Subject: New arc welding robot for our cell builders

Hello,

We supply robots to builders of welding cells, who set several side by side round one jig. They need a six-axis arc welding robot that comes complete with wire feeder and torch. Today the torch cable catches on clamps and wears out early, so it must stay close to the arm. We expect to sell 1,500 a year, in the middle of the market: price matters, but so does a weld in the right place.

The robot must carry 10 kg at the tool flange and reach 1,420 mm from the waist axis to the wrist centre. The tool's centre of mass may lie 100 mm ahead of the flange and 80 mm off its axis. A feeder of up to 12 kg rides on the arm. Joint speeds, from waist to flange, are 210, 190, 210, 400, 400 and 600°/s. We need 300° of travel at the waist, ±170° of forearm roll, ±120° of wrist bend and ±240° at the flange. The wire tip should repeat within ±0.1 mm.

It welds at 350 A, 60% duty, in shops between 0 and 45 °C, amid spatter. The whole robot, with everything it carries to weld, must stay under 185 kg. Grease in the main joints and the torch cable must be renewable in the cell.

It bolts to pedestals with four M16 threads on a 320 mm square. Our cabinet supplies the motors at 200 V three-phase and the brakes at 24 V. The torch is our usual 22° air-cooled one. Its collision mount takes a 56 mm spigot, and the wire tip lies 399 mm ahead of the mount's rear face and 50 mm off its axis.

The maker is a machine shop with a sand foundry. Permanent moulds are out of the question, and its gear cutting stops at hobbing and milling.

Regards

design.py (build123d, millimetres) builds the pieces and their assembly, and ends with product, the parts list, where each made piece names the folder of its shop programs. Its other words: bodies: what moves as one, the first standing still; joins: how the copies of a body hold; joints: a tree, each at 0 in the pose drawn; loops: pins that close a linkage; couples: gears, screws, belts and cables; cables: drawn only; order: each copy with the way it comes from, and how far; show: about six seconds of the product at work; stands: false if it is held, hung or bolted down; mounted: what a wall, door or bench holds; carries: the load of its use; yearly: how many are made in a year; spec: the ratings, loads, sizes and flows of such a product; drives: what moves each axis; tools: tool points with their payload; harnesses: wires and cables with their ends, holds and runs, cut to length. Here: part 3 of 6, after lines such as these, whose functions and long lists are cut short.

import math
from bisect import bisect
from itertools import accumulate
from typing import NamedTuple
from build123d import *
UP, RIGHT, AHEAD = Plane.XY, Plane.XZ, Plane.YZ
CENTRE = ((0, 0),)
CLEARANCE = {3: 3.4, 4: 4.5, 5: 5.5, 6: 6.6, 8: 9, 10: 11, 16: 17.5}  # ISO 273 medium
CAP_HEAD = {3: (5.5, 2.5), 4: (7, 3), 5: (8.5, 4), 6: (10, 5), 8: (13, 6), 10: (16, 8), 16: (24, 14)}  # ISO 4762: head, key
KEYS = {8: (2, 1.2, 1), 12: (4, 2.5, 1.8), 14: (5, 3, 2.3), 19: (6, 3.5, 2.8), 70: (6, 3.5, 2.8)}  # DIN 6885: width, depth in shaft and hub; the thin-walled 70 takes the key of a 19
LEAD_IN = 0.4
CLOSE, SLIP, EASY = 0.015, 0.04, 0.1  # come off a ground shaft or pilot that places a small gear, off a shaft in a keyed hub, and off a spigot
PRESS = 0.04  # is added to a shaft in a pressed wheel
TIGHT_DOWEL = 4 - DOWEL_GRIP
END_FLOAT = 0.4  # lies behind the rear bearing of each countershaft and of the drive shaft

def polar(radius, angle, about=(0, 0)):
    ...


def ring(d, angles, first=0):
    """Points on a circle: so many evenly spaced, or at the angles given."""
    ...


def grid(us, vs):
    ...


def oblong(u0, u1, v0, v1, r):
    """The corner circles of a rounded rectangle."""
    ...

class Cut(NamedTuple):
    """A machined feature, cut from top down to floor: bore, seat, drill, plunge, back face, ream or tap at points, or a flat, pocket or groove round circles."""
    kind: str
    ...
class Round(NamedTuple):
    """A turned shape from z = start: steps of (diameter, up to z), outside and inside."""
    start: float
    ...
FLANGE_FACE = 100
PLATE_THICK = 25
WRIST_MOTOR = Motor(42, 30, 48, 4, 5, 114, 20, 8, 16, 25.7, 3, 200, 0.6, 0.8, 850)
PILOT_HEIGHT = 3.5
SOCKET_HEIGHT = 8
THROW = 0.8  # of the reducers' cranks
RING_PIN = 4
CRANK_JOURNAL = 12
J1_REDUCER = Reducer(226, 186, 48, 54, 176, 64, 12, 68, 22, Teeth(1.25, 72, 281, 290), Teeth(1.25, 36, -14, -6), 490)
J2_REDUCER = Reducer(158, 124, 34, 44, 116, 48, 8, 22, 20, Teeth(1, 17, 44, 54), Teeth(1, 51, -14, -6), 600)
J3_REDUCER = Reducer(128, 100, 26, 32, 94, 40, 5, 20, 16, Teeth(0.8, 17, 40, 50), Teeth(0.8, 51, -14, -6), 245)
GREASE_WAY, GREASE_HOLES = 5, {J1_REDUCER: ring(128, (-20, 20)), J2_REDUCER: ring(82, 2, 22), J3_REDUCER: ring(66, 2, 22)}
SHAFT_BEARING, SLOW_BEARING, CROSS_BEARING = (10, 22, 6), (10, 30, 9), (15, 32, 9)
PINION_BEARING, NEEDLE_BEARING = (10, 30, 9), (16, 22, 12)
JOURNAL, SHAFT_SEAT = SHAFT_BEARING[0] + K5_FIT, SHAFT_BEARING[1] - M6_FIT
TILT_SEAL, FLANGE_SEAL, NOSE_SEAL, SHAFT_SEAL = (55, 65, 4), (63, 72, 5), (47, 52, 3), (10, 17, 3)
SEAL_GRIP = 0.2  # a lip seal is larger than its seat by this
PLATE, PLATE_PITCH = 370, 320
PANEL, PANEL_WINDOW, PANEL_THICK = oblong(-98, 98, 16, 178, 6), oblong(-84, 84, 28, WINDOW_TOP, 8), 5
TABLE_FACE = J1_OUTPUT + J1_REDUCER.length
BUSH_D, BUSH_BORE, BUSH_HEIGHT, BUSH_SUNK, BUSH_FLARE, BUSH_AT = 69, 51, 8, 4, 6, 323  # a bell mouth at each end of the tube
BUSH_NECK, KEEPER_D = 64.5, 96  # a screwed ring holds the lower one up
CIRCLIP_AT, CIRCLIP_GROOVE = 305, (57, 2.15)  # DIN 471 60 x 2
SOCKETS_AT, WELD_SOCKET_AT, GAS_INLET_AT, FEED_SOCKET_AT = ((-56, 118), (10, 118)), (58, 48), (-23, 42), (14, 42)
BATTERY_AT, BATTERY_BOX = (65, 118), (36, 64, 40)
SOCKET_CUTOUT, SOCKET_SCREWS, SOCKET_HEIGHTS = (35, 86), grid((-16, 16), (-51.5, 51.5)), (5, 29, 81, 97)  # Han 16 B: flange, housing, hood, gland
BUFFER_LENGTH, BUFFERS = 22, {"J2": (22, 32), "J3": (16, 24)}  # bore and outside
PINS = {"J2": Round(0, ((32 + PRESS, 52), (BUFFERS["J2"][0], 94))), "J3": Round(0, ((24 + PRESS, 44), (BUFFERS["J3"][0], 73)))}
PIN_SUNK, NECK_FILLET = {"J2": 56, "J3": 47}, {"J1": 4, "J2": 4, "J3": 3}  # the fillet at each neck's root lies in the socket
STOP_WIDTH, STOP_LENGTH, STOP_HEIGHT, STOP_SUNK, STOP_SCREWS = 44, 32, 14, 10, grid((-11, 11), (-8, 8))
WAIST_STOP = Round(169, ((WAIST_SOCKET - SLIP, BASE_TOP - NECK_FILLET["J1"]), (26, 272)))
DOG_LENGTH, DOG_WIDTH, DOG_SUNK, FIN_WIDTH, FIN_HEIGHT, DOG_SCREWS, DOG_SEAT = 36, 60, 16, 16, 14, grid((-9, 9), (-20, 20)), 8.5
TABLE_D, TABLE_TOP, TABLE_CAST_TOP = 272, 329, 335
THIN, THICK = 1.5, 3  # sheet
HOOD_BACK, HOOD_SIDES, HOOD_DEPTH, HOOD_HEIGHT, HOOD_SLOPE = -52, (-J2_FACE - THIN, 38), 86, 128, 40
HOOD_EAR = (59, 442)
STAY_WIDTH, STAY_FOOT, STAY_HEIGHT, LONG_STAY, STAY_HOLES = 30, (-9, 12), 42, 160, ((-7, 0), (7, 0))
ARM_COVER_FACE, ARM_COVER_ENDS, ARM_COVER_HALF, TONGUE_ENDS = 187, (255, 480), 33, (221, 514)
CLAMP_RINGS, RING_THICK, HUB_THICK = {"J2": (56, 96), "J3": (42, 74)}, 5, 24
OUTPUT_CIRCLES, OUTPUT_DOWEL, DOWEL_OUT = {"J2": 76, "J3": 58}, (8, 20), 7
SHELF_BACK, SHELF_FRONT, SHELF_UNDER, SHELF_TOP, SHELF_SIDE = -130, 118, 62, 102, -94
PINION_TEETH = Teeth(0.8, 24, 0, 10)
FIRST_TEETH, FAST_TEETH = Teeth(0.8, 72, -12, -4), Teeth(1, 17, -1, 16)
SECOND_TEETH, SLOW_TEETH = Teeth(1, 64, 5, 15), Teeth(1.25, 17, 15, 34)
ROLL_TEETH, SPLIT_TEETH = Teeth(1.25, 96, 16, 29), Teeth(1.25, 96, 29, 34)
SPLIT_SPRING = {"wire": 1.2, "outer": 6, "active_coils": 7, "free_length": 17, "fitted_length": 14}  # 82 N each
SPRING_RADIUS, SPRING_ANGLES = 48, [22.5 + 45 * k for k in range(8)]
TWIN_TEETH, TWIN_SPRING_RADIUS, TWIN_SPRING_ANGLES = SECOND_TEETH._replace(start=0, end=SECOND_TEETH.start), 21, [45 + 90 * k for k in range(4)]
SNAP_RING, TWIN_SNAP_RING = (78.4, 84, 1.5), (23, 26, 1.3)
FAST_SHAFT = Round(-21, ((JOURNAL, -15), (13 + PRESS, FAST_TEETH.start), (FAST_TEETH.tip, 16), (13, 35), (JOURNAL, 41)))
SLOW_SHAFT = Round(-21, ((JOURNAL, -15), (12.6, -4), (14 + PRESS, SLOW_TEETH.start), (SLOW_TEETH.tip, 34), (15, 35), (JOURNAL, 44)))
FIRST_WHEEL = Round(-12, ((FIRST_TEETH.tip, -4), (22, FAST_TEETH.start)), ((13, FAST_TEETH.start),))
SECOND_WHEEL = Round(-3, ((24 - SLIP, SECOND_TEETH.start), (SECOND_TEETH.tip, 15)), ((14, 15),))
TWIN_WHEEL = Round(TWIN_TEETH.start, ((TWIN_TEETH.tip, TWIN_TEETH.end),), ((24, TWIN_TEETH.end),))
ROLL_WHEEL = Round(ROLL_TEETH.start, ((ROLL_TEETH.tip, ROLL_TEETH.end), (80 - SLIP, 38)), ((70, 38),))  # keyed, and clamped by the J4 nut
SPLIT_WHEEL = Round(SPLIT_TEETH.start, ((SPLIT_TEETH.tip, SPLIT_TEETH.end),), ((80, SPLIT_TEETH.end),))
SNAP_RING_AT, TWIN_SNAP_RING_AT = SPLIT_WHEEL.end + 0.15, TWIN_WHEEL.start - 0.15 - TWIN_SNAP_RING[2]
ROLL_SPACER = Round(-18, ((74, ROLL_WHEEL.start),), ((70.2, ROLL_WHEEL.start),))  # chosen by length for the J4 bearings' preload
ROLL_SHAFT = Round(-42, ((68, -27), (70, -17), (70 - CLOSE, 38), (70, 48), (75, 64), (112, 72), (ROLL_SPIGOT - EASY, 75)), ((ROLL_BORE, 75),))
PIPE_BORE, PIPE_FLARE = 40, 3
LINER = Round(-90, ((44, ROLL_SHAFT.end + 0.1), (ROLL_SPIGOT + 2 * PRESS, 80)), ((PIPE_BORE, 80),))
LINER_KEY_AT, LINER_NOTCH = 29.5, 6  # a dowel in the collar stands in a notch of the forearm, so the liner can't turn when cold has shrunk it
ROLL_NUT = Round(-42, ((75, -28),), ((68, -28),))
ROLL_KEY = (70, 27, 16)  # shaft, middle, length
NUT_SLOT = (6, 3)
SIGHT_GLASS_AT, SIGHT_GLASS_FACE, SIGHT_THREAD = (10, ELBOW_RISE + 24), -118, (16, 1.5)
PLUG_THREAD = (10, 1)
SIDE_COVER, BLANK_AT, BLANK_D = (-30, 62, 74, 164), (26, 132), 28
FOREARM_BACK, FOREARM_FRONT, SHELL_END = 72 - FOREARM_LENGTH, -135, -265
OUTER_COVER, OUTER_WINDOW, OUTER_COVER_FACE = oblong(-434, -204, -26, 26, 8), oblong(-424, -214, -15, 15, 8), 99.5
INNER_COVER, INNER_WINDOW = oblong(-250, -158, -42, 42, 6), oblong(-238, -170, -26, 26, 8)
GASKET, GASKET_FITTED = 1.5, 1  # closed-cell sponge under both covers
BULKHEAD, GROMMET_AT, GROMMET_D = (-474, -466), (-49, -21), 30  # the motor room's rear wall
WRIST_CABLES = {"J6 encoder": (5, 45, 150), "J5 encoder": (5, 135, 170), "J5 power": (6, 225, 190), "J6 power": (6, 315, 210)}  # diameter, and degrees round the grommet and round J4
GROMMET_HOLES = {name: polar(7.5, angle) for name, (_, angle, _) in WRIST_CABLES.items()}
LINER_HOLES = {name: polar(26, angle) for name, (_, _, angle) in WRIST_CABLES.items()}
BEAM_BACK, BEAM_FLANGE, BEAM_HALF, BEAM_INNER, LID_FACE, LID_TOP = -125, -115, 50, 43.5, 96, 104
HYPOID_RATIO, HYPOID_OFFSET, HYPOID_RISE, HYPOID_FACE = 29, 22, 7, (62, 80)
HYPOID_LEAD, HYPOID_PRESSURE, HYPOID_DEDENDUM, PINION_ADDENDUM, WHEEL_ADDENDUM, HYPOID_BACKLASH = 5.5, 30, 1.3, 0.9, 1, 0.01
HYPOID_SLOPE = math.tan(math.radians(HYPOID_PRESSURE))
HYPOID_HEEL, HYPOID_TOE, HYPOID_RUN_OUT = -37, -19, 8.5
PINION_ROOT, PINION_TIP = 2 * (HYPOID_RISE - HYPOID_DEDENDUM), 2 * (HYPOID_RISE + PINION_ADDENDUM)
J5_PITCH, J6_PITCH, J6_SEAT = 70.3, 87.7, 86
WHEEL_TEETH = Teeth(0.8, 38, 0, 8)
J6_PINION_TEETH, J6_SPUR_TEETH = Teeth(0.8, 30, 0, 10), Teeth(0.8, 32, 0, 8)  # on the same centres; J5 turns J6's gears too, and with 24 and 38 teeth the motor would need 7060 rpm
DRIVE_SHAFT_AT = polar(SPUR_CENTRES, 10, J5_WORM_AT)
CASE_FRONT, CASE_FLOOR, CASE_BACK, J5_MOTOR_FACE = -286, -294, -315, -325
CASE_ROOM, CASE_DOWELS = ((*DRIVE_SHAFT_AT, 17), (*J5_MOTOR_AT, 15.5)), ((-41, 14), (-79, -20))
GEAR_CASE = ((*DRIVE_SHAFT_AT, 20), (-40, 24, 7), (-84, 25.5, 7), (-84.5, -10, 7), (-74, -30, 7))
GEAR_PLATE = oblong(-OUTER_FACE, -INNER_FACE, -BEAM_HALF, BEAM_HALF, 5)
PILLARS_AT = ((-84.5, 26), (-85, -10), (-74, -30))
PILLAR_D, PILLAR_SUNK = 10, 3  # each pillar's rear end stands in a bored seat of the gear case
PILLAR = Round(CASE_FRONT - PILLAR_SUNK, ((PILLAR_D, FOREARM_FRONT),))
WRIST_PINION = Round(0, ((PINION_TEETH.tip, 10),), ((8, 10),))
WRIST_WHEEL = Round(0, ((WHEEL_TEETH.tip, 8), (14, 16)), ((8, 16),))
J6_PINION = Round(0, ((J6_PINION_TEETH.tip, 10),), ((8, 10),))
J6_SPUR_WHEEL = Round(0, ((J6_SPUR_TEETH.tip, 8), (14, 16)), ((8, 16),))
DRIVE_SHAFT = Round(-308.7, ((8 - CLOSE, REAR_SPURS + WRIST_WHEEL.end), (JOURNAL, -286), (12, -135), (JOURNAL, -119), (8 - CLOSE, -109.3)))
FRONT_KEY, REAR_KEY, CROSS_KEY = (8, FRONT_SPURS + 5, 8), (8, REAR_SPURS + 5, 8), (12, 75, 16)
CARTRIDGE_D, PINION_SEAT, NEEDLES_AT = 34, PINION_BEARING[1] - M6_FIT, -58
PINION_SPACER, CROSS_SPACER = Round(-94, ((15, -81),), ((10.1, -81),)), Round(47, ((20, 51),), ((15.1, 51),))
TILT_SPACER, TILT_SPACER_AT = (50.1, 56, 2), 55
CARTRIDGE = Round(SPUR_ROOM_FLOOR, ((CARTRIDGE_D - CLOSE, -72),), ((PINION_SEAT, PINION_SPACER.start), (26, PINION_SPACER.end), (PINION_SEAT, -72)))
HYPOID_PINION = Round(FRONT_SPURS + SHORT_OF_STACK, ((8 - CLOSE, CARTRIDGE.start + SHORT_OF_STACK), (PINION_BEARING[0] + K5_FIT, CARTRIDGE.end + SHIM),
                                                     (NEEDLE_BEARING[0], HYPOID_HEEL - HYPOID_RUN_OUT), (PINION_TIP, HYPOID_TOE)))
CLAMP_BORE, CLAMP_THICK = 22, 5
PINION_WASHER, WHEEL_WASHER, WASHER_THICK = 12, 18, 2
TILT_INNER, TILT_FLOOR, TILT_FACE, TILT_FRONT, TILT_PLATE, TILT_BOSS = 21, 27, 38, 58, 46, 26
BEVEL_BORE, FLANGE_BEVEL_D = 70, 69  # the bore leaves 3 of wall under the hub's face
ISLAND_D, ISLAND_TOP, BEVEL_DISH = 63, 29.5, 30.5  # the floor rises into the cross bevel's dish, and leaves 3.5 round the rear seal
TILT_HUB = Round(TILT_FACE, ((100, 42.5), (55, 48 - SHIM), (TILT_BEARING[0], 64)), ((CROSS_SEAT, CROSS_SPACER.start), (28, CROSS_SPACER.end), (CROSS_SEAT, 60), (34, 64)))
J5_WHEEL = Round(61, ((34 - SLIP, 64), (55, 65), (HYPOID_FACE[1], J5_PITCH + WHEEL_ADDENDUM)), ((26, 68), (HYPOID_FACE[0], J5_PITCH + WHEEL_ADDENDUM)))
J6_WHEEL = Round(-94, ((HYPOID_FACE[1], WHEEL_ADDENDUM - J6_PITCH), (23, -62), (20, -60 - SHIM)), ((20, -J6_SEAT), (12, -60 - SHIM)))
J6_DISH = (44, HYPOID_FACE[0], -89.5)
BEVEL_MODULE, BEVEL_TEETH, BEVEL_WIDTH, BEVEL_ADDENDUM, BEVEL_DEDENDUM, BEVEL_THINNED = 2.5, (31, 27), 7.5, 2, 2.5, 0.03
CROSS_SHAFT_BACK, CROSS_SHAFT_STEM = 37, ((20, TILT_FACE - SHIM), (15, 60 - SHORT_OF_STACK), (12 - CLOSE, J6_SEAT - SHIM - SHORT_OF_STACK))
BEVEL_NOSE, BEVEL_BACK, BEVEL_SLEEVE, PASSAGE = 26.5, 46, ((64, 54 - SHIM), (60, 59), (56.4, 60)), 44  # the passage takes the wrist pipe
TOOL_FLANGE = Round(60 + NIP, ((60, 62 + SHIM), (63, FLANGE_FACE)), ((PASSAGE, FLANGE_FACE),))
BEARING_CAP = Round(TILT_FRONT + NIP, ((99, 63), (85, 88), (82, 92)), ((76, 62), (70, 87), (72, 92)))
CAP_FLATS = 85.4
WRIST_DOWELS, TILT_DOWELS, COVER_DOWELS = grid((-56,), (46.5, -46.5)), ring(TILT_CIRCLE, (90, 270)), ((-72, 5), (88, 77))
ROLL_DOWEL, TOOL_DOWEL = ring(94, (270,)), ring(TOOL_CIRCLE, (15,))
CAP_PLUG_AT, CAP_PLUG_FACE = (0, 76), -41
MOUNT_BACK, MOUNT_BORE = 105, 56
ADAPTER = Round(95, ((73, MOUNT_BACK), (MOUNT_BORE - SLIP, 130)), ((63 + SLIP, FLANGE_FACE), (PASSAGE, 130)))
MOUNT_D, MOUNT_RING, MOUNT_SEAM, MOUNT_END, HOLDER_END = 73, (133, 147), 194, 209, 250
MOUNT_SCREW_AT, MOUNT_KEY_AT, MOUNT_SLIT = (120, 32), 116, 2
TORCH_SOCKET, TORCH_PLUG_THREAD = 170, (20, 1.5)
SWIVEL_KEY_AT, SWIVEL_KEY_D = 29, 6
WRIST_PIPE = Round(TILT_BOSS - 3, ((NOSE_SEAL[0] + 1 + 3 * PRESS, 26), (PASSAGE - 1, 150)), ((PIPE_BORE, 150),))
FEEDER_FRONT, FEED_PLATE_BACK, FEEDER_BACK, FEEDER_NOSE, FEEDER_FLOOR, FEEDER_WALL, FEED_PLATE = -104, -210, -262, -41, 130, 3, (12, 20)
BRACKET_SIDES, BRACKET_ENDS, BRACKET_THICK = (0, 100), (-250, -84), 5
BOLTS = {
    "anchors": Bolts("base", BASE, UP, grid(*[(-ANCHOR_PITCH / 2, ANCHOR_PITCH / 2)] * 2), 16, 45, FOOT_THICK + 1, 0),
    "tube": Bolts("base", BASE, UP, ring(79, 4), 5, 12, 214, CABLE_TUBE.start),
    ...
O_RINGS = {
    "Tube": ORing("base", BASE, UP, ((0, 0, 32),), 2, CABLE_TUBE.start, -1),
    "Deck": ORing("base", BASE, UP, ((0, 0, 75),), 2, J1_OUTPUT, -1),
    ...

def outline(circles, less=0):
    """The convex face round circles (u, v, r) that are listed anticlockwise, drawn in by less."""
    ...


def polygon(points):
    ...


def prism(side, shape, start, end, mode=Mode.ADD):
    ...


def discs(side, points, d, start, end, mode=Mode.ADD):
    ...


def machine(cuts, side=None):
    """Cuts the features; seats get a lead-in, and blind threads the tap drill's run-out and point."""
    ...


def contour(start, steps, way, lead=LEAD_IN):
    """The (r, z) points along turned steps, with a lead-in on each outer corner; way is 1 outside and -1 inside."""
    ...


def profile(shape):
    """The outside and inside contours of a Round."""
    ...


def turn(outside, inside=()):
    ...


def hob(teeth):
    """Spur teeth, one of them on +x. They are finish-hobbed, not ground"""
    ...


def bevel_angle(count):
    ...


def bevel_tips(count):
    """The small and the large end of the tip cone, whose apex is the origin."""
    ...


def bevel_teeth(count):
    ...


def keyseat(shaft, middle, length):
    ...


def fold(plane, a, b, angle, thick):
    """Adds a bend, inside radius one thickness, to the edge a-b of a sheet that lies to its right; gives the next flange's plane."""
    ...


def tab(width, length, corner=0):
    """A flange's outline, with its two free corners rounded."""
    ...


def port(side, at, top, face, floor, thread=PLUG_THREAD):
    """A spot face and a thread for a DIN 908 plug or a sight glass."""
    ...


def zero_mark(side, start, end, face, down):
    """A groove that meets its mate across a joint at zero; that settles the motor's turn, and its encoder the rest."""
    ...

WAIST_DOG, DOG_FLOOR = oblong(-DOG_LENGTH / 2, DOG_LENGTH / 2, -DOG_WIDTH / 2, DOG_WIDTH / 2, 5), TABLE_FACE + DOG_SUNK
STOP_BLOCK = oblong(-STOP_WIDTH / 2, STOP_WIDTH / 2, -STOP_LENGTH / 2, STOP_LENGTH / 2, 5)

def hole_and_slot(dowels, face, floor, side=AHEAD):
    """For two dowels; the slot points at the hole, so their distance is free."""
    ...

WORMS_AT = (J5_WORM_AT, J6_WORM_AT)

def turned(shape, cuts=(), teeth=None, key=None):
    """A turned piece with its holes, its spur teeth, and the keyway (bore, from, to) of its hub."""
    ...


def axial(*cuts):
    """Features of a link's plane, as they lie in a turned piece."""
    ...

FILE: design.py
def make_fast_shaft():
    return turned(FAST_SHAFT, teeth=FAST_TEETH)


def make_slow_shaft():
    return turned(SLOW_SHAFT, teeth=SLOW_TEETH)


def make_first_wheel():
    return turned(FIRST_WHEEL, teeth=FIRST_TEETH)


def spring_pockets(radius, angles, face, way):
    """Half of each spring lies in either wheel; one end bears on the fast wheel, the other on the split wheel."""
    half, r = SPLIT_SPRING["fitted_length"] / 2, SPLIT_SPRING["outer"] / 2
    pocket = oblong(radius - r - 1.6, radius + r + 1.6, *sorted((way * half, -way * (half + 1))), 1.6)
    return [Cut("pocket", UP, tuple((*polar(v, angle + 90, polar(u, angle)), c) for u, v, c in pocket), 0, face, face + way * (r + 0.1)) for angle in angles]


SETTING_HOLE, TWIN_SETTING_HOLE = (ring(2 * radius + 8, (180,)) for radius in (SPRING_RADIUS, TWIN_SPRING_RADIUS))  # a pin holds both wheels' teeth in line until the pinion is in
ROLL_WHEEL_CUTS = [*spring_pockets(SPRING_RADIUS, SPRING_ANGLES, ROLL_TEETH.end, -1), Cut("drill", UP, SETTING_HOLE, 4, ROLL_TEETH.end, ROLL_TEETH.start)]
SPLIT_WHEEL_CUTS = [*spring_pockets(SPRING_RADIUS, SPRING_ANGLES, ROLL_TEETH.end, 1), Cut("drill", UP, SETTING_HOLE, 4, SPLIT_WHEEL.start, SPLIT_WHEEL.end)]
SECOND_WHEEL_CUTS = [*spring_pockets(TWIN_SPRING_RADIUS, TWIN_SPRING_ANGLES, TWIN_TEETH.end, 1), Cut("drill", UP, TWIN_SETTING_HOLE, 4, SECOND_TEETH.start, SECOND_TEETH.end)]
TWIN_WHEEL_CUTS = [*spring_pockets(TWIN_SPRING_RADIUS, TWIN_SPRING_ANGLES, TWIN_TEETH.end, -1), Cut("drill", UP, TWIN_SETTING_HOLE, 4, TWIN_WHEEL.end, TWIN_WHEEL.start)]


def make_second_wheel():
    with BuildPart() as wheel:
        add(turned(SECOND_WHEEL, SECOND_WHEEL_CUTS, SECOND_TEETH))
        add(Pos(0, 0, TWIN_SNAP_RING_AT) * make_ring(*TWIN_SNAP_RING), mode=Mode.SUBTRACT)
    return wheel.part

def make_twin_wheel():
    return turned(TWIN_WHEEL, TWIN_WHEEL_CUTS, TWIN_TEETH)


def make_roll_wheel():
    with BuildPart() as wheel:
        add(turned(ROLL_WHEEL, ROLL_WHEEL_CUTS, ROLL_TEETH, (ROLL_KEY[0], ROLL_WHEEL.start, ROLL_WHEEL.end)))
        add(Pos(0, 0, SNAP_RING_AT) * make_ring(*SNAP_RING), mode=Mode.SUBTRACT)
    return wheel.part


def make_split_wheel():
    return turned(SPLIT_WHEEL, SPLIT_WHEEL_CUTS, SPLIT_TEETH)


def make_split_spring():
    return make_ring(SPLIT_SPRING["outer"] - 2 * SPLIT_SPRING["wire"], SPLIT_SPRING["outer"], SPLIT_SPRING["fitted_length"])


def bush_profile():
    return contour(0, ((BUSH_D + 2 * PRESS, BUSH_SUNK), (BUSH_NECK, BUSH_HEIGHT)), 1), [(BUSH_BORE / 2 + LEAD_IN, 0), (BUSH_BORE / 2, LEAD_IN), (BUSH_BORE / 2, BUSH_HEIGHT)]


def make_cable_bush():
    with BuildPart() as bush:
        turn(*bush_profile())
        fillet(bush.edges().group_by(Axis.Z)[-1].sort_by(SortBy.RADIUS)[0], BUSH_FLARE)
    return bush.part


def key_slot(end, key, d):
    """For a swivel's key, open to the pipe's end."""
    way = math.copysign(1, end - key)
    return Cut("pocket", AHEAD, tuple((0, z, SWIVEL_KEY_D / 2 + EASY) for z in (key - 2 * way, end + 2 * way)), 0, d / 2, PIPE_BORE / 2 - 1)


LINER_CUTS = [*(Cut("drill", UP, (at,), WRIST_CABLES[name][0], LINER.end, LINER.outside[0][1]) for name, at in LINER_HOLES.items()),
              Cut("ream", UP, ((LINER_KEY_AT, 0),), TIGHT_DOWEL, LINER.end, LINER.outside[0][1]),
              key_slot(LINER.start, FEEDER_FRONT + SWIVEL_KEY_AT, LINER.outside[0][0])]
WRIST_PIPE_CUTS = [key_slot(WRIST_PIPE.end, TORCH_SOCKET - SWIVEL_KEY_AT, WRIST_PIPE.outside[1][0])]


def pipe(shape, mouth, cuts):
    """Its mouth at the collar, the first or the last end, is rounded."""
    outside, inside = profile(shape)
    with BuildPart() as piece:
        turn(outside, [*inside[:2], (PIPE_BORE / 2, shape.end)] if mouth else [(PIPE_BORE / 2, shape.start), *inside[2:]])
        fillet(piece.edges().group_by(Axis.Z)[mouth].filter_by(GeomType.CIRCLE).sort_by(SortBy.RADIUS)[0], PIPE_FLARE)
        machine(cuts)
    return piece.part


def make_roll_liner():
    return pipe(LINER, -1, LINER_CUTS)


def make_wrist_pipe():
    return pipe(WRIST_PIPE, 0, WRIST_PIPE_CUTS)


def make_roll_spacer():
    return turned(ROLL_SPACER)


ROLL_SHAFT_CUTS = [*axial(BOLTS["forearm"].clear(BOLTS["forearm"].joint, BOLTS["forearm"].seat)),
                   Cut("ream", UP, ROLL_DOWEL, TIGHT_DOWEL, BOLTS["forearm"].joint, BOLTS["forearm"].seat), keyseat(*ROLL_KEY)]


def make_roll_shaft():
    return turned(ROLL_SHAFT, ROLL_SHAFT_CUTS)


ROLL_NUT_CUTS = [Cut("pocket", UP, tuple((*polar(r, angle), NUT_SLOT[0] / 2) for r in (30, 41)), 0, ROLL_NUT.start, ROLL_NUT.start + NUT_SLOT[1]) for angle in range(0, 360, 90)]


def make_roll_nut():
    return turned(ROLL_NUT, ROLL_NUT_CUTS)


def make_wrist_pinion():
    return turned(WRIST_PINION, teeth=PINION_TEETH, key=(WRIST_MOTOR.shaft, 0, WRIST_PINION.end))


def make_wrist_wheel():
    return turned(WRIST_WHEEL, teeth=WHEEL_TEETH, key=(WRIST_MOTOR.shaft, 0, WRIST_WHEEL.end))


def make_j6_pinion():
    return turned(J6_PINION, teeth=J6_PINION_TEETH, key=(WRIST_MOTOR.shaft, 0, J6_PINION.end))


def make_j6_spur_wheel():
    return turned(J6_SPUR_WHEEL, teeth=J6_SPUR_TEETH, key=(WRIST_MOTOR.shaft, 0, J6_SPUR_WHEEL.end))


DRIVE_SHAFT_CUTS = [BOLTS["shaft pinion"].tapped(), BOLTS["shaft wheel"].tapped(), keyseat(*FRONT_KEY), keyseat(*REAR_KEY)]


def make_drive_shaft():
    return turned(DRIVE_SHAFT, DRIVE_SHAFT_CUTS)


PILLAR_CUTS = axial(*(BOLTS[name].tapped()._replace(at=CENTRE) for name in ("pillar front", "pillar rear")))


def make_pillar():
    return turned(PILLAR, PILLAR_CUTS)


HYPOID_PINION_CUTS = [BOLTS["J5 worm"].tapped(), keyseat(*FRONT_KEY)]


def half_tooth(r):
    """Half the thickness of the hypoid pinion's tooth, along its axis."""
    return HYPOID_LEAD / 4 - HYPOID_SLOPE * (r - HYPOID_RISE)


def make_hypoid_pinion():
    """The middle of its tooth crosses +x at whole leads from z = 0."""
    flank = [(r, half_tooth(r)) for r in (PINION_ROOT / 2, PINION_TIP / 2 + 0.3)]
    section = Plane.XZ * polygon([*flank, *((r, HYPOID_LEAD - z) for r, z in flank[::-1])])
    groove = Solid.sweep(section, Edge.make_helix(HYPOID_LEAD, HYPOID_LEAD, HYPOID_RISE), is_frenet=True)
    with BuildPart() as pinion:
        turn(*profile(HYPOID_PINION))
        add(Pos(0, 0, HYPOID_HEEL - HYPOID_RUN_OUT) * make_ring(PINION_ROOT - 0.2, 2 * PINION_TIP, HYPOID_RUN_OUT), mode=Mode.SUBTRACT)
        for k in range(math.floor(HYPOID_HEEL / HYPOID_LEAD) - 1, math.ceil(HYPOID_TOE / HYPOID_LEAD)):
            add(Pos(0, 0, k * HYPOID_LEAD) * groove, mode=Mode.SUBTRACT)
        machine(HYPOID_PINION_CUTS)
    return pinion.part


def hypoid_flank(radius, height, side, less=0):
    """A point on one side of a wheel's gap, at a height over the pitch plane: as far as the pinion's tooth reaches while both turn."""
    def reached(beside):
        along = -math.sqrt(radius ** 2 - (HYPOID_OFFSET - beside) ** 2)
        half = half_tooth(math.hypot(beside, HYPOID_RISE - height)) + HYPOID_BACKLASH / 2 - less
        pinion = math.atan2(beside, HYPOID_RISE - height) - 2 * math.pi * (along - side * half) / HYPOID_LEAD
        return math.degrees(math.atan2(beside - HYPOID_OFFSET, along) + pinion / HYPOID_RATIO)
    return polar(radius, side * max(side * reached(k / 20) for k in range(-80, 81)))


def hypoid_radii(count):
    """Across the wheel's face, with a run-out at both ends."""
    return [HYPOID_FACE[0] / 2 - 1 + k * ((HYPOID_FACE[1] - HYPOID_FACE[0]) / 2 + 2) / (count - 1) for k in range(count)]


def hypoid_teeth(pitch):
    sections = []
    for k in range(4):
        height = k * (HYPOID_DEDENDUM + WHEEL_ADDENDUM + 0.1) / 3 - HYPOID_DEDENDUM
        flanks = [[Vector(*hypoid_flank(r, height, side), pitch + height) for r in hypoid_radii(7)] for side in (1, -1)]
        sections.append(Wire([*map(Edge.make_spline, flanks), *(Edge.make_line(flanks[0][n], flanks[1][n]) for n in (0, -1))]))
    gap = Solid.make_loft(sections)
    add([Rot(0, 0, 360 * k / HYPOID_RATIO) * gap for k in range(HYPOID_RATIO)], mode=Mode.SUBTRACT)


STOP_PIN_CUTS = {"J1": [BOLTS["waist stop"].tapped()._replace(at=CENTRE)],
                 **{axis: [Cut("tap", UP, CENTRE, d, PINS[axis].end, PINS[axis].end - 1.5 * d, True)] for axis, d in (("J2", 8), ("J3", 6))}}  # for a puller


def make_stop_pin(axis):
    shape = PINS.get(axis, WAIST_STOP)
    root = shape.outside[0][1]
    with BuildPart() as pin:
        turn(*profile(shape))
        fillet(pin.edges().filter_by(GeomType.CIRCLE).filter_by_position(Axis.Z, root - 0.1, root + 0.1).sort_by(SortBy.RADIUS)[0], NECK_FILLET[axis])
        machine(STOP_PIN_CUTS[axis])
    return pin.part


def make_cartridge():
    return turned(CARTRIDGE)


def make_pinion_spacer():
    return turned(PINION_SPACER)


def make_tilt_spacer():
    return make_ring(*TILT_SPACER)


def make_cross_spacer():
    return turned(CROSS_SPACER)


TILT_HUB_CUTS = axial(BOLTS["tilt"].tapped(TILT_HUB.outside[0][1]), Cut("ream", UP, TILT_DOWELS, TIGHT_DOWEL, TILT_FACE, TILT_HUB.outside[0][1]), O_RINGS["Hub"].groove(),
                      BOLTS["J5 wheel"].tapped(), zero_mark(UP, (-44, 0), (-51, 0), TILT_HUB.outside[0][1], -1))


def make_tilt_hub():
    return turned(TILT_HUB, TILT_HUB_CUTS)


J5_WHEEL_CUTS = axial(BOLTS["J5 wheel"].clear())
J6_WHEEL_CUTS = [Cut("groove", UP, ((0, 0, r),), 8, WHEEL_ADDENDUM - J6_PITCH, J6_DISH[2]) for r in (J6_DISH[0] / 2 + 4, J6_DISH[1] / 2 - 4)]


def make_j5_wheel():
    with BuildPart() as wheel:
        add(turned(J5_WHEEL, J5_WHEEL_CUTS))
        hypoid_teeth(J5_PITCH)
    return wheel.part


def make_j6_wheel():
    with BuildPart() as wheel:
        add(turned(J6_WHEEL, J6_WHEEL_CUTS, key=(CROSS_KEY[0], J6_WHEEL.start, J6_WHEEL.end)))
        hypoid_teeth(-J6_PITCH)
    return wheel.part


def cross_shaft_profile():
    small, large = bevel_tips(BEVEL_TEETH[0])
    return [small, large, *contour(large[1], ((2 * large[0], CROSS_SHAFT_BACK), *CROSS_SHAFT_STEM), 1)[2:]], []


def cross_dish():
    """From the floor's rim up the teeth's front cone."""
    r, z = bevel_tips(BEVEL_TEETH[0])[0]
    return [(r - (BEVEL_DISH - z) / math.tan(bevel_angle(BEVEL_TEETH[0])), BEVEL_DISH), (r, z)]


CROSS_SHAFT_CUTS = [*axial(BOLTS["J6 wheel"].tapped()), keyseat(*CROSS_KEY)]
WEB_HOLES = Cut("drill", UP, ring(40, 4), CLEARANCE[6], CROSS_SHAFT_BACK, BEVEL_DISH)  # for the fixture, and for oil


def make_cross_shaft():
    with BuildPart() as shaft:
        turn([cross_dish()[0], *cross_shaft_profile()[0]])
        bevel_teeth(BEVEL_TEETH[0])
        machine([*CROSS_SHAFT_CUTS, WEB_HOLES])
    return shaft.part


def flange_bevel_profile():
    small, large = bevel_tips(BEVEL_TEETH[1])
    nose = contour(BEVEL_NOSE, ((NOSE_SEAL[0], small[1]), (2 * small[0], BEVEL_BACK)), 1)[:3]
    crown = FLANGE_BEVEL_D / 2, FLANGE_BEVEL_D / 2 * large[1] / large[0]
    sleeve = contour(crown[1], ((FLANGE_BEVEL_D, BEVEL_BACK), *BEVEL_SLEEVE), 1)[2:]
    return [*nose, small, crown, *sleeve], contour(BEVEL_NOSE, ((PASSAGE, BEVEL_SLEEVE[-1][1]),), -1)


FLANGE_BEVEL_CUTS = axial(BOLTS["flange"].tapped())


def make_flange_bevel():
    with BuildPart() as gear:
        turn(*flange_bevel_profile())
        bevel_teeth(BEVEL_TEETH[1])
        machine(FLANGE_BEVEL_CUTS)
    return gear.part


TOOL_FLANGE_CUTS = axial(BOLTS["flange"].sunk(TOOL_FLANGE.end), BOLTS["flange"].clear(), BOLTS["adapter"].tapped(), Cut("ream", UP, TOOL_DOWEL, 4, FLANGE_FACE, FLANGE_FACE - 6, True))


def make_tool_flange():
    return turned(TOOL_FLANGE, TOOL_FLANGE_CUTS)


BEARING_CAP_CUTS = [*axial(BOLTS["cap"].clear(BEARING_CAP.start, BOLTS["cap"].seat)),
                    *(Cut("pocket", UP, tuple((k * (CAP_FLATS / 2 + 7), v, 7) for v in (-34, 34)), 0, BEARING_CAP.start, BOLTS["cap"].seat + 0.5) for k in (-1, 1)),
                    zero_mark(UP, (0, -38), (0, -42), BEARING_CAP.end, -1), *port(RIGHT, CAP_PLUG_AT, CAP_PLUG_FACE - 2, CAP_PLUG_FACE, -33)]


def make_bearing_cap():
    return turned(BEARING_CAP, BEARING_CAP_CUTS)


ADAPTER_CUTS = [*axial(BOLTS["adapter"].sunk(ADAPTER.end), BOLTS["adapter"].clear()), Cut("bore", UP, TOOL_DOWEL, 5, ADAPTER.end, MOUNT_BACK),
                Cut("ream", UP, TOOL_DOWEL, TIGHT_DOWEL, MOUNT_BACK, FLANGE_FACE), Cut("ream", RIGHT, ((0, MOUNT_KEY_AT),), TIGHT_DOWEL, MOUNT_BORE / 2, PASSAGE / 2 - 1),
                zero_mark(RIGHT, (0, ADAPTER.start - 1), (0, MOUNT_BACK - 3), MOUNT_D / 2, -1)]


def make_torch_adapter():
    return turned(ADAPTER, ADAPTER_CUTS)


# ================================================================ milled pieces
def milled(side, circles, start, end, cuts):
    with BuildPart() as piece:
        prism(side, outline(circles), start, end)
        machine(cuts)
    return piece.part


BASE_PLATE = oblong(-PLATE / 2, PLATE / 2, -PLATE / 2, PLATE / 2, 6)
BASE_PLATE_CUTS = [BOLTS["anchors"].tapped(-PLATE_THICK), Cut("drill", UP, grid(*[(-PLATE_PITCH / 2, PLATE_PITCH / 2)] * 2), CLEARANCE[16], 0, -PLATE_THICK)]


def make_base_plate():
    return milled(UP, BASE_PLATE, -PLATE_THICK, 0, BASE_PLATE_CUTS)


def wrist_motor_seat(name, through):
    o_ring, holes = O_RINGS[name], BOLTS[name].tapped()
    return [*o_ring.seat(through), holes._replace(side=AHEAD, top=o_ring.face, floor=o_ring.face + holes.floor).about(*o_ring.circles[0][:2])]


GEAR_PLATE_CUTS = [
    *wrist_motor_seat("J6 motor", BEAM_BACK),
    Cut("seat", AHEAD, (DRIVE_SHAFT_AT,), SHAFT_SEAT, FOREARM_FRONT, FOREARM_FRONT + 6), Cut("seat", AHEAD, (DRIVE_SHAFT_AT,), SHAFT_SEAL[1], BEAM_BACK, FOREARM_FRONT + 6),
    *(BOLTS[name].clear(FOREARM_FRONT, BEAM_BACK) for name in ("wrist inner", "wrist outer", "pillar front")),
    Cut("ream", AHEAD, WRIST_DOWELS, TIGHT_DOWEL, FOREARM_FRONT, BEAM_BACK), BOLTS["pillar front"].sunk(BEAM_BACK)]


def make_gear_plate():
    return milled(AHEAD, GEAR_PLATE, FOREARM_FRONT, BEAM_BACK, GEAR_PLATE_CUTS)


GEAR_CASE_CUTS = [
    Cut("pocket", AHEAD, CASE_ROOM, 0, CASE_BACK, CASE_FLOOR), O_RINGS["Gear case"].step(), BOLTS["pillar rear"].clear(CASE_BACK),
    Cut("ream", AHEAD, CASE_DOWELS, TIGHT_DOWEL, CASE_BACK, CASE_BACK + 6, True), Cut("bore", AHEAD, PILLARS_AT, PILLAR_D, CASE_FRONT, PILLAR.start),
    Cut("seat", AHEAD, (DRIVE_SHAFT_AT,), SHAFT_BEARING[1], CASE_FRONT, CASE_FRONT - 6 - END_FLOAT), Cut("bore", AHEAD, (DRIVE_SHAFT_AT,), 18, CASE_FRONT - 6 - END_FLOAT, CASE_FLOOR - 0.5)]


def make_gear_case():
    """Its spur pair is packed with stiff grease."""
    return milled(AHEAD, GEAR_CASE, CASE_BACK, CASE_FRONT, GEAR_CASE_CUTS)


MOTOR_PLATE_CUTS = [*wrist_motor_seat("J5 motor", CASE_BACK), BOLTS["pillar rear"].sunk(J5_MOTOR_FACE), BOLTS["pillar rear"].clear(floor=CASE_BACK),
                    *hole_and_slot(CASE_DOWELS, CASE_BACK, CASE_BACK - 6)]


def make_motor_plate():
    return milled(AHEAD, GEAR_CASE, J5_MOTOR_FACE, CASE_BACK, MOTOR_PLATE_CUTS)


STOP_BLOCK_CUTS = [Cut("drill", UP, STOP_SCREWS, CLEARANCE[8], STOP_HEIGHT, -STOP_SUNK), *(zero_mark(UP, (0, k * 11), (0, k * 17), STOP_HEIGHT, -1) for k in (-1, 1))]


def make_stop_block():
    return milled(UP, STOP_BLOCK, -STOP_SUNK, STOP_HEIGHT, STOP_BLOCK_CUTS)


WAIST_DOG_CUTS = [*(Cut("flat", UP, oblong(-DOG_LENGTH, DOG_LENGTH, *sorted((k * FIN_WIDTH / 2, k * DOG_WIDTH)), 11), 0, -FIN_HEIGHT, 0) for k in (-1, 1)),
                  BOLTS["waist dog"].sunk(0), BOLTS["waist dog"].clear(), *(zero_mark(UP, (k * 13, 0), (k * 19, 0), -FIN_HEIGHT, 1) for k in (-1, 1))]


def make_waist_dog():
    """Its foot lies flush in the turret's underside, and its fin hangs down to the waist stop."""
    return milled(UP, WAIST_DOG, -FIN_HEIGHT, DOG_SUNK, WAIST_DOG_CUTS)


# ================================================================ sheet pieces
def plate(circles, thick, bolts, window=None):
    with BuildPart() as sheet:
        prism(UP, outline(circles), 0, thick)
        if window:
            prism(UP, outline(window), 0, thick, Mode.SUBTRACT)
        discs(UP, bolts.at, CLEARANCE[bolts.d], 0, thick, Mode.SUBTRACT)
    return sheet.part


def make_outer_cover():
    return plate(OUTER_COVER, THIN, BOLTS["outer cover"])


def make_inner_cover():
    return plate(INNER_COVER, THIN, BOLTS["inner cover"])


def make_outer_gasket():
    return plate(OUTER_COVER, GASKET, BOLTS["outer cover"], OUTER_WINDOW)


def make_inner_gasket():
    return plate(INNER_COVER, GASKET, BOLTS["inner cover"], INNER_WINDOW)


def make_clamp_ring(axis):
    bore, d = CLAMP_RINGS[axis]
    return plate(((0, 0, d / 2),), RING_THICK, BOLTS[f"{axis} output"], ((0, 0, bore / 2),))


def make_bush_keeper():
    return plate(((0, 0, KEEPER_D / 2),), THIN, BOLTS["keeper"], ((0, 0, (BUSH_NECK + 0.5) / 2),))


def make_thrust_washer():
    return plate(((0, 0, PINION_WASHER / 2),), WASHER_THICK, BOLTS["J5 worm"])


def make_cross_washer():
    return plate(((0, 0, WHEEL_WASHER / 2),), WASHER_THICK, BOLTS["J6 wheel"])


CLAMP_HOLES = Cut("drill", UP, BOLTS["cartridges"].at, CLEARANCE[4], 0, CLAMP_THICK)


def clamp_blank():
    """An eye at each end bears on a cartridge."""
    with BuildPart() as clamp:
        prism(UP, outline([(*at, CARTRIDGE_D / 2) for at in WORMS_AT]), 0, CLAMP_THICK)
        discs(UP, WORMS_AT, CLAMP_BORE, 0, CLAMP_THICK, Mode.SUBTRACT)
    return clamp.part


def make_cartridge_clamp():
    with BuildPart() as clamp:
        add(clamp_blank())
        machine([CLAMP_HOLES])
    return clamp.part


INLETS = {"Welding socket": (WELD_SOCKET_AT, 24), "Gas inlet": (GAS_INLET_AT, 12), "Feeder socket": (FEED_SOCKET_AT, 20)}  # with their M x 1 threads
PANEL_TAPS = [Cut("tap", UP, BOLTS["sockets"].at + BOLTS["battery"].at, 4, 0, PANEL_THICK), *(Cut("tap", UP, (at,), d, 0, PANEL_THICK, fine=1) for at, d in INLETS.values())]


def connector_blank():
    with BuildPart() as panel:
        add(plate(PANEL, PANEL_THICK, BOLTS["panel"]))
        with BuildSketch():
            with Locations(*SOCKETS_AT):
                RectangleRounded(*SOCKET_CUTOUT, 2)
            with Locations(BATTERY_AT):
                Circle(12)
        extrude(amount=PANEL_THICK, mode=Mode.SUBTRACT)
    return panel.part


def make_connector_plate():
    with BuildPart() as panel:
        add(connector_blank())
        machine(PANEL_TAPS)
    return panel.part


def make_arm_cover():
    """It closes the cable channel; the harness is tied to the tongue at each end."""
    low, high = TONGUE_ENDS
    with BuildPart() as cover:
        add(plate(oblong(-ARM_COVER_HALF, ARM_COVER_HALF, *ARM_COVER_ENDS, 6), THICK, BOLTS["arm cover"]))
        prism(UP, outline(oblong(-8, 8, low + 1, high - 1, 1)), 0, THICK)
        prism(UP, [outline(oblong(-13, 13, v, v + 8, 2)) for v in (low, high - 8)], 0, THICK)
    return cover.part


def make_cable_stay(height=STAY_HEIGHT):
    heel, toe = STAY_FOOT
    with BuildPart() as stay:
        prism(UP, Pos(STAY_WIDTH / 2, toe) * Rot(0, 0, 180) * tab(STAY_WIDTH, toe - heel, 4), 0, THICK)
        discs(UP, STAY_HOLES, CLEARANCE[6], 0, THICK, Mode.SUBTRACT)
        post = fold(UP, (-STAY_WIDTH / 2, toe), (STAY_WIDTH / 2, toe), 90, THICK)
        prism(post, tab(STAY_WIDTH, height, 4), 0, THICK)
        prism(post, [outline(((11, v, 2), (STAY_WIDTH - 11, v, 2))) for v in range(height - 7, 12, -11)[:5]], 0, THICK, Mode.SUBTRACT)  # slots for the ties
    return stay.part


def make_cable_hood():
    """Its rear wall lies on z = 0, with y up; an ear on the right cheek is screwed to the turret's upright."""
    width, rim = HOOD_SIDES[1] - HOOD_SIDES[0] - 4 * THIN, HOOD_HEIGHT - 4
    cheek = [(0, 0), (rim, 0), (rim + 26, 26), (rim + 26, HOOD_DEPTH - 2 * THIN), (62, HOOD_DEPTH - 2 * THIN), (62, 20), (54, 12), (0, 12)]
    ear = HOOD_EAR[1] - TABLE_TOP - 2 * THIN - 2, HOOD_EAR[0] - HOOD_BACK - 2 * THIN
    with BuildPart() as hood:
        prism(UP, tab(width, HOOD_HEIGHT), 0, THIN)
        right = fold(UP, (0, 2), (0, HOOD_HEIGHT - 2), 90, THIN)
        prism(right, polygon(cheek), 0, THIN)
        prism(right, Pos(ear[0] - 9, 0) * tab(18, ear[1] + 9, 5), 0, THIN)
        discs(right, (ear,), CLEARANCE[6], 0, THIN, Mode.SUBTRACT)
        prism(fold(UP, (width, HOOD_HEIGHT - 2), (width, 2), 90, THIN), polygon([(rim - u, v) for u, v in cheek[::-1]]), 0, THIN)
        slope = fold(UP, (0, HOOD_HEIGHT), (width, HOOD_HEIGHT), 45, THIN)
        prism(slope, tab(width, HOOD_SLOPE), 0, THIN)
        prism(fold(slope, (0, HOOD_SLOPE), (width, HOOD_SLOPE), 45, THIN), tab(width, 54, 3), 0, THIN)
        foot = fold(UP, (width, 0), (0, 0), -90, THIN)
        prism(foot, tab(width, 24, 4), 0, THIN)
        discs(foot, [(HOOD_SIDES[1] - 2 * THIN - y, HOOD_BACK - THIN - x) for x, y in BOLTS["hood"].at], CLEARANCE[6], 0, THIN, Mode.SUBTRACT)
    return hood.part


GUARD_SIDES, GUARD_ENDS = (-20, 92), (-34, 92)


def make_motor_guard():
    """Its front lies on z = 0, with y up."""
    (right, left), (low, high) = GUARD_SIDES, GUARD_ENDS
    with BuildPart() as guard:
        prism(UP, Pos(right, low) * tab(left - right, high - low, 5), 0, THICK)
        discs(UP, BOLTS["guard"].at, CLEARANCE[6], 0, THICK, Mode.SUBTRACT)
        prism(UP, outline(((right + 14, low + 16, 2.5), (right + 14, low + 66, 2.5))), 0, THICK, Mode.SUBTRACT)
        prism(fold(UP, (left, SHELF_UNDER - 4), (left, low + 3), -90, THICK), tab(SHELF_UNDER - 7 - low, 60, 24), 0, THICK)
        prism(UP, outline(((left - 1, SHELF_UNDER - 2, 2), (left + 6, SHELF_UNDER - 2, 2))), 0, THICK, Mode.SUBTRACT)  # bend relief
        chin = fold(UP, (left, low), (right, low), -45, THICK)
        prism(chin, tab(left - right, 24), 0, THICK)
        prism(fold(chin, (0, 24), (left - right, 24), -45, THICK), tab(left - right, 48, 16), 0, THICK)
    return guard.part


def make_side_cover():
    """It closes the bay under the gearbox; its face lies on z = 0, with y up."""
    back, front, low, high = SIDE_COVER
    with BuildPart() as cover:
        prism(UP, polygon([(back, low), (front - 6, low), (front - 6, SHELF_TOP + 2), (front, SHELF_TOP + 8), (front, high), (back, high)]), 0, THIN)
        discs(UP, BOLTS["side cover"].at, CLEARANCE[5], 0, THIN, Mode.SUBTRACT)
        discs(UP, (BLANK_AT,), BLANK_D, 0, THIN, Mode.SUBTRACT)
        height = high - SHELF_TOP - 8
        prism(fold(UP, (front, high), (front, SHELF_TOP + 8), 90, THIN), polygon([(0, 0), (height, 0), (height, 36), (height - 18, 36), (0, 12)]), 0, THIN)
    return cover.part


def make_feeder_bracket():
    (right, left), (back, front), web = BRACKET_SIDES, BRACKET_ENDS, SHELF_BACK - 6
    with BuildPart() as bracket:
        prism(UP, polygon([(back, right), (front, right), (front, left), (back, left)]), 0, BRACKET_THICK)
        length = web - back
        prism(fold(UP, (back, left), (web, left), -90, BRACKET_THICK), tab(length, 22, 8), 0, BRACKET_THICK)
        prism(fold(UP, (web, right), (back, right), -90, BRACKET_THICK), tab(length, 22, 8), 0, BRACKET_THICK)
        prism(UP, [outline(((web + 3, v - 3, 3), (web + 3, v + 3, 3))) for v in BRACKET_SIDES], 0, BRACKET_THICK, Mode.SUBTRACT)  # bend reliefs
        for bolts in BOLTS["bracket"], BOLTS["feeder"]:
            discs(UP, bolts.at, CLEARANCE[bolts.d], 0, BRACKET_THICK, Mode.SUBTRACT)
    return bracket.part


# ================================================================ bought: standard parts
def make_screw(d, length):
    head, key = CAP_HEAD[d]
    with BuildPart() as screw:
        turn([(0.4 * d, -length), (d / 2, 0.1 * d - length), (d / 2, 0), (head / 2, 0), (head / 2, 0.9 * d), (head / 2 - 0.1 * d, d)])
        prism(UP, polygon(ring(key * 1.155, 6)), 0.45 * d, d, Mode.SUBTRACT)
    return screw.part


def make_ring(bore, d, width):
    with BuildPart() as washer:
        turn([(d / 2, 0), (d / 2, width)], [(bore / 2, 0), (bore / 2, width)])
    return washer.part


def make_dowel(d, length):
    return turned(Round(0, ((d, length),)))

def make_diamond_pin():
    """Its head bears on two lands, along the bolt circle, so its distance from the axis may be 0.1 out."""
    d, length = OUTPUT_DOWEL
    with BuildPart() as pin:
        add(make_dowel(d, length))
        add(make_ring(d - SLIP, 2 * d, DOWEL_OUT), mode=Mode.SUBTRACT)
        with BuildSketch():
            Circle(d)
            Polygon((0.4 * d, 0), (0, 0.6 * d), (-0.4 * d, 0), (0, -0.6 * d), mode=Mode.SUBTRACT)
        extrude(amount=DOWEL_OUT, mode=Mode.SUBTRACT)
    return pin.part


def make_buffer(axis):
    (bore, d), tip = BUFFERS[axis], PINS[axis].end
    return turned(Round(tip - BUFFER_LENGTH, ((d, tip),), ((bore - 0.4, tip),)))


def make_needle_bearing():
    bore, d, width = NEEDLE_BEARING
    return turned(Round(0, ((d, width),), ((bore + 0.03, width),)))


def make_snap_ring(groove, d, width):
    with BuildPart() as clip:
        add(make_ring(groove, d, width))
        prism(UP, outline(oblong(0, d, -3, 3, 0)), 0, width, Mode.SUBTRACT)
    return clip.part


def make_grommet():
    """It is closed round the wrist's cables and pushed into the bulkhead until its collar seats."""
    with BuildPart() as grommet:
        turn(contour(BULKHEAD[0] - 2, ((GROMMET_D + 2, BULKHEAD[1]), (GROMMET_D + 4, BULKHEAD[1] + 3)), 1, 1))
        prism(UP, [outline([(*at, WRIST_CABLES[name][0] / 2)]) for name, at in GROMMET_HOLES.items()], BULKHEAD[0] - 2, BULKHEAD[1] + 3, Mode.SUBTRACT)
    return grommet.part


def make_blanking_cap():
    with BuildPart() as cap:
        turn(*profile(Round(-12, ((BLANK_D + 10, 0), (BLANK_D + 0.4, 6)))))
        discs(UP, CENTRE, BLANK_D - 6, -8, 6, Mode.SUBTRACT)
    return cap.part


def make_key(shaft, middle, length):
    seat = keyseat(shaft, middle, length)
    with BuildPart() as key:
        prism(AHEAD, outline(seat.at), seat.floor, seat.floor + KEYS[shaft][0])
    return key.part


def make_inner_ring(bore, d, width):
    return turned(Round(0, ((bore + 0.32 * (d - bore), width),), ((bore, width),)))


def make_outer_ring(bore, d, width):
    """With the rolling parts and their shields."""
    r, lip, rim = (bore + 0.32 * (d - bore)) / 2 + 0.03, (d - 0.3 * (d - bore)) / 2, d / 2
    with BuildPart() as race:
        turn(contour(0, ((2 * rim, width),), 1), [(lip, 0), (lip, 0.5), (r, 0.5), (r, width - 0.5), (lip, width - 0.5), (lip, width)])
    return race.part


def make_seal(shaft, d, width):
    """Its open side faces +z, and its lip presses on the shaft."""
    section = [(0.93, 0), (1, 0.1), (1, 0.9), (0.93, 1), (0.72, 1), (0.72, 0.28), (0.34, 0.28), (0.34, 0.95), (0.2, 0.95), (-0.08, 0.76), (-0.08, 0.68), (0.2, 0.28), (0.2, 0)]
    with BuildPart() as seal:
        revolve(Plane.XZ * polygon([((shaft + a * (d + SEAL_GRIP - shaft)) / 2, b * width) for a, b in section]), Axis.Z)
    return seal.part


def make_o_ring(name):
    """It lies round the middle of its first circle."""
    seal = O_RINGS[name]
    (a, b, middle), *others = circles = seal.grown(seal.cord / 2)
    with BuildPart() as o_ring:
        if others:
            path = outline([(u - a, v - b, r) for u, v, r in circles]).outer_wire()
            sweep(Plane(path @ 0, z_dir=path % 0) * outline([(0, 0, seal.cord / 2)]), path)
        else:
            Torus(middle, seal.cord / 2)
    return o_ring.part


def make_circlip():
    with BuildPart() as clip:
        with BuildSketch():
            Circle(33.5)
            Circle(CIRCLIP_GROOVE[0] / 2, mode=Mode.SUBTRACT)
            with Locations((31, 0)):
                Rectangle(10, 4, mode=Mode.SUBTRACT)
            with Locations(*ring(63, (-9, 9))):
                Circle(1.25, mode=Mode.SUBTRACT)
        extrude(amount=2)
    return clip.part


def make_plug():
    with BuildPart() as plug:
        turn(*profile(Round(-8, ((PLUG_THREAD[0], 0), (14, 3)))))
        prism(UP, polygon(ring(5.8, 6)), -2, 3, Mode.SUBTRACT)
    return plug.part


def make_sight_glass():
    with BuildPart() as glass:
        turn(*profile(Round(-7, ((SIGHT_THREAD[0], 0), (22, 4)))))
        prism(UP, polygon(ring(16, 6)), 1, 4, Mode.SUBTRACT)
    return glass.part


def make_eye_bolt():
    with BuildPart() as bolt:
        turn([(4.4, -17), (5, -16.4), (5, 0), (12.5, 0), (12.5, 3), (8, 9)])
        with Locations(Plane.YZ.location * Pos(0, 23)):
            Torus(17.5, 4.5)
    return bolt.part


# ================================================================ bought: servo motors; the flange's face is z = 0, the shaft points to +z
def motor_zones(m):
    """Where the winding begins and ends, and where the brake ends."""
    return -m.plate - 2, -0.66 * m.body, -0.88 * m.body


def motor_sockets(m):
    """The middle of the power and of the encoder socket's mouth, and their diameters."""
    r = m.flange / 2 + SOCKET_HEIGHT
    if m is WRIST_MOTOR:  # both lie on its housing, behind the forearm's outer cover
        return [((r, y, -0.72 * m.body), 8) for y in (9, -1)]
    return ((r, 0, -0.8 * m.body), min(0.3 * m.flange, 22)), ((r, 0, -m.body - m.cap / 2), min(0.25 * m.flange, 15))


def motor_octagon(m):
    half, across = m.flange / 2 - 0.5, m.circle / 2 - 0.9 * m.screw - 0.5
    corner = across * math.sqrt(2) - half
    return polygon([p for k in (1, -1) for p in ((k * half, -k * corner), (k * half, k * corner), (k * corner, k * half), (-k * corner, k * half))])


def socket_boss(m, which):
    (r, y, z), d = motor_sockets(m)[which]
    if m is WRIST_MOTOR:  # its plugs lie along the housing
        prism(AHEAD, outline(oblong(y - 4, y + 4, z, z + 10, 1)), 0.35 * m.flange, r + 4)
    else:
        prism(AHEAD, outline(oblong(-0.62 * d, 0.62 * d, z - 0.62 * d, z + 0.62 * d, 2)), 0.36 * m.flange, r - 5)
        discs(AHEAD, ((0, z),), d, r - 5, r)


def make_motor_housing(m):
    half = m.flange / 2
    with BuildPart() as housing:
        prism(UP, outline(oblong(-half, half, -half, half, m.flange / 10)), -m.plate, 0)
        prism(UP, motor_octagon(m), -m.body, -m.plate)
        discs(UP, CENTRE, m.pilot - CLOSE, 0, PILOT_HEIGHT)
        socket_boss(m, 0)
        if m is WRIST_MOTOR:
            socket_boss(m, 1)
        discs(UP, ring(m.circle, 4, 45), CLEARANCE[m.screw], -m.plate, 0, Mode.SUBTRACT)
        discs(UP, CENTRE, 0.86 * m.flange, motor_zones(m)[2], -m.plate, Mode.SUBTRACT)
        discs(UP, CENTRE, m.shaft + 4.06, -m.body, PILOT_HEIGHT, Mode.SUBTRACT)
        for z in motor_bearings(m):
            discs(UP, CENTRE, 2.5 * m.shaft, z, z + m.plate, Mode.SUBTRACT)
    return housing.part


def motor_bearings(m):
    return -m.plate, motor_zones(m)[2] - m.plate


def make_motor_bearing(m):
    return make_ring(m.shaft + 4.04, 2.5 * m.shaft, m.plate)


def make_motor_stator(m):
    front, back, _ = motor_zones(m)
    head, r = 0.08 * m.body, m.flange
    with BuildPart() as stator:
        turn([(0.38 * r, back), (0.38 * r, back + head), (0.43 * r, back + head), (0.43 * r, front - head), (0.38 * r, front - head), (0.38 * r, front)],
             [(0.25 * r, back), (0.25 * r, front)])
    return stator.part


def make_motor_brake(m):
    """Coil, armature and counter plate round the rotor's friction disc."""
    _, front, back = motor_zones(m)
    r, bore = m.flange, m.shaft / 2 + 3
    with BuildPart() as brake:
        turn([(0.4 * r, back), (0.4 * r, front - 2)], [(bore, back), (bore, front - 8.2), (0.33 * r, front - 8.2), (0.33 * r, front - 4.8), (bore, front - 4.8), (bore, front - 2)])
    return brake.part


def make_motor_rotor(m):
    """Shaft with key, magnets, brake disc and code disc."""
    front, back, _ = motor_zones(m)
    head, journal = 0.08 * m.body, m.shaft + 4
    steps = ((0.4 * m.flange, -m.body - 4), (journal, back - 8), (0.62 * m.flange, back - 5), (journal, back + head),
             (0.5 * m.flange - 1, front - head), (journal, m.shoulder), (m.shaft - CLOSE, m.reach))
    with BuildPart() as rotor:
        turn(contour(-m.body - 6, steps, 1, 0.3))
        add(make_key(m.shaft, (m.shoulder + m.reach) / 2, m.reach - m.shoulder - 2))
        discs(UP, CENTRE, m.end_screw, m.reach - 2.5 * m.end_screw, m.reach, Mode.SUBTRACT)
    return rotor.part


def make_motor_encoder(m):
    """The reading board on its three posts."""
    with BuildPart() as board:
        discs(UP, CENTRE, 0.64 * m.flange, -m.body - 8.6, -m.body - 7)
        discs(UP, ring(0.53 * m.flange, 3, 60), 0.07 * m.flange, -m.body - 7, -m.body)
        prism(UP, polygon(ring(0.26 * m.flange, 4, 45)), -m.body - 10.6, -m.body - 8.6)
    return board.part


def make_motor_cap(m):
    r, end = 0.41 * m.flange, -m.body - m.cap
    with BuildPart() as cap:
        turn([(0.95 * r, end), (r, -m.body)])
        fillet(cap.edges().sort_by(Axis.Z)[0], m.cap / 6)
        lugs = ring(0.84 * m.flange, 4, 45)
        discs(UP, lugs, 0.09 * m.flange, -m.body - 0.45 * m.cap, -m.body)
        discs(UP, lugs, 0.055 * m.flange, -m.body - 0.55 * m.cap, -m.body)
        if m is not WRIST_MOTOR:
            socket_boss(m, 1)
        discs(UP, CENTRE, 0.7 * m.flange, end + 3, -m.body, Mode.SUBTRACT)
    return cap.part


# ================================================================ bought: cycloidal reducers
def case_bolts(g):
    return BOLTS[{J1_REDUCER: "J1 case", J2_REDUCER: "J2 case", J3_REDUCER: "J3 case"}[g]]


def posts(g, more=0):
    """The carrier's two posts, or with more the discs' windows for them."""
    with BuildSketch(mode=Mode.PRIVATE) as slots:
        for start in 60, 240:
            SlotArc(Edge.make_circle(g.cranks, start_angle=start, end_angle=start + 60), g.eccentric + 2 * more)
    return list(slots.faces())


def make_reducer_case(g):
    bolts = case_bolts(g)
    with BuildPart() as case:
        turn(*profile(Round(-5, ((g.spigot - SLIP, 0), (g.d, g.case)), ((g.pin_circle, g.case),))))
        discs(UP, ring(g.pin_circle, g.pins), RING_PIN, g.layers[0], g.layers[2] - 0.5)
        if g is J1_REDUCER:
            discs(UP, [(u, -v) for u, v in bolts.at], bolts.d, 0, 20, Mode.SUBTRACT)
        else:
            machine([Cut("drill", UP, bolts.at, CLEARANCE[bolts.d], g.case, 0), Cut("bore", UP, bolts.at, CAP_HEAD[bolts.d][0] + 1, g.case, bolts.seat - bolts.joint)])
    return case.part


def make_reducer_carrier(g, bolts):
    with BuildPart() as carrier:
        discs(UP, CENTRE, g.output, -5, g.layers[0] - 0.5)
        prism(UP, posts(g), 0, g.layers[2])
        turn(contour(g.layers[2], ((g.output, g.length),), 1))
        discs(UP, CENTRE, g.bore, -5, g.length if g is J1_REDUCER else g.layers[2], Mode.SUBTRACT)
        discs(UP, ring(2 * g.cranks, 2), CRANK_JOURNAL + 0.06, -5, g.layers[2] + 6.1, Mode.SUBTRACT)
        discs(UP, GREASE_HOLES[g], GREASE_WAY, g.layers[2], g.length, Mode.SUBTRACT)
        for at in GREASE_HOLES[g]:  # a side hole reaches behind the outer main bearing
            discs(Plane((*at, g.layers[2] + 5), z_dir=at), CENTRE, GREASE_WAY / 2, 0, g.output / 2, Mode.SUBTRACT)
        if g is J1_REDUCER:
            machine([Cut("drill", UP, bolts.at, CLEARANCE[bolts.d], -5, g.length), Cut("bore", UP, bolts.at, 17, -5, TABLE_FACE - bolts.seat)])
        else:
            discs(UP, bolts.at, bolts.d, g.length - 1.7 * bolts.d, g.length, Mode.SUBTRACT)
            discs(UP, ring(2 * math.hypot(*bolts.at[0]), 2), OUTPUT_DOWEL[0], g.length - DOWEL_OUT - 0.5, g.length, Mode.SUBTRACT)
    return carrier.part


def make_reducer_crank(g):
    with BuildPart() as crank:
        discs(UP, CENTRE, g.planet.tip, g.planet.start, g.planet.end)
        hob(g.planet)
        discs(UP, CENTRE, CRANK_JOURNAL, g.planet.end, g.layers[2] + 6)
        for z, throw in zip(g.layers, (THROW, -THROW)):
            discs(UP, ((throw, 0),), g.eccentric, z - 0.2, z + g.disc + 0.2)
    return crank.part


def make_reducer_disc(g):
    """Its origin is the middle of the bore for the first crank."""
    lobes = []
    for k in range(6 * (g.pins - 1)):
        slow = 360 * k / (6 * (g.pins - 1))
        pin, throw = Vector(polar(g.pin_circle / 2, slow)), Vector(polar(THROW, g.pins * slow))
        lobes.append(pin - throw - (pin - throw * g.pins).normalized() * (RING_PIN / 2 + 0.08) - Vector(g.cranks, 0))
    with BuildPart() as disc:
        prism(UP, Face(Wire([Edge.make_spline(lobes, periodic=True)])), 0, g.disc)
        discs(UP, ((0, 0), (-2 * g.cranks, 0)), g.eccentric + 0.06, 0, g.disc, Mode.SUBTRACT)
        discs(UP, ((-g.cranks, 0),), g.bore + 2, 0, g.disc, Mode.SUBTRACT)
        prism(UP, [Pos(-g.cranks, 0) * window for window in posts(g, THROW + 0.5)], 0, g.disc, Mode.SUBTRACT)
    return disc.part


def make_reducer_bearing(g):
    return turned(Round(0, ((g.pin_circle, 5),), ((g.output + 0.06, 5),)))
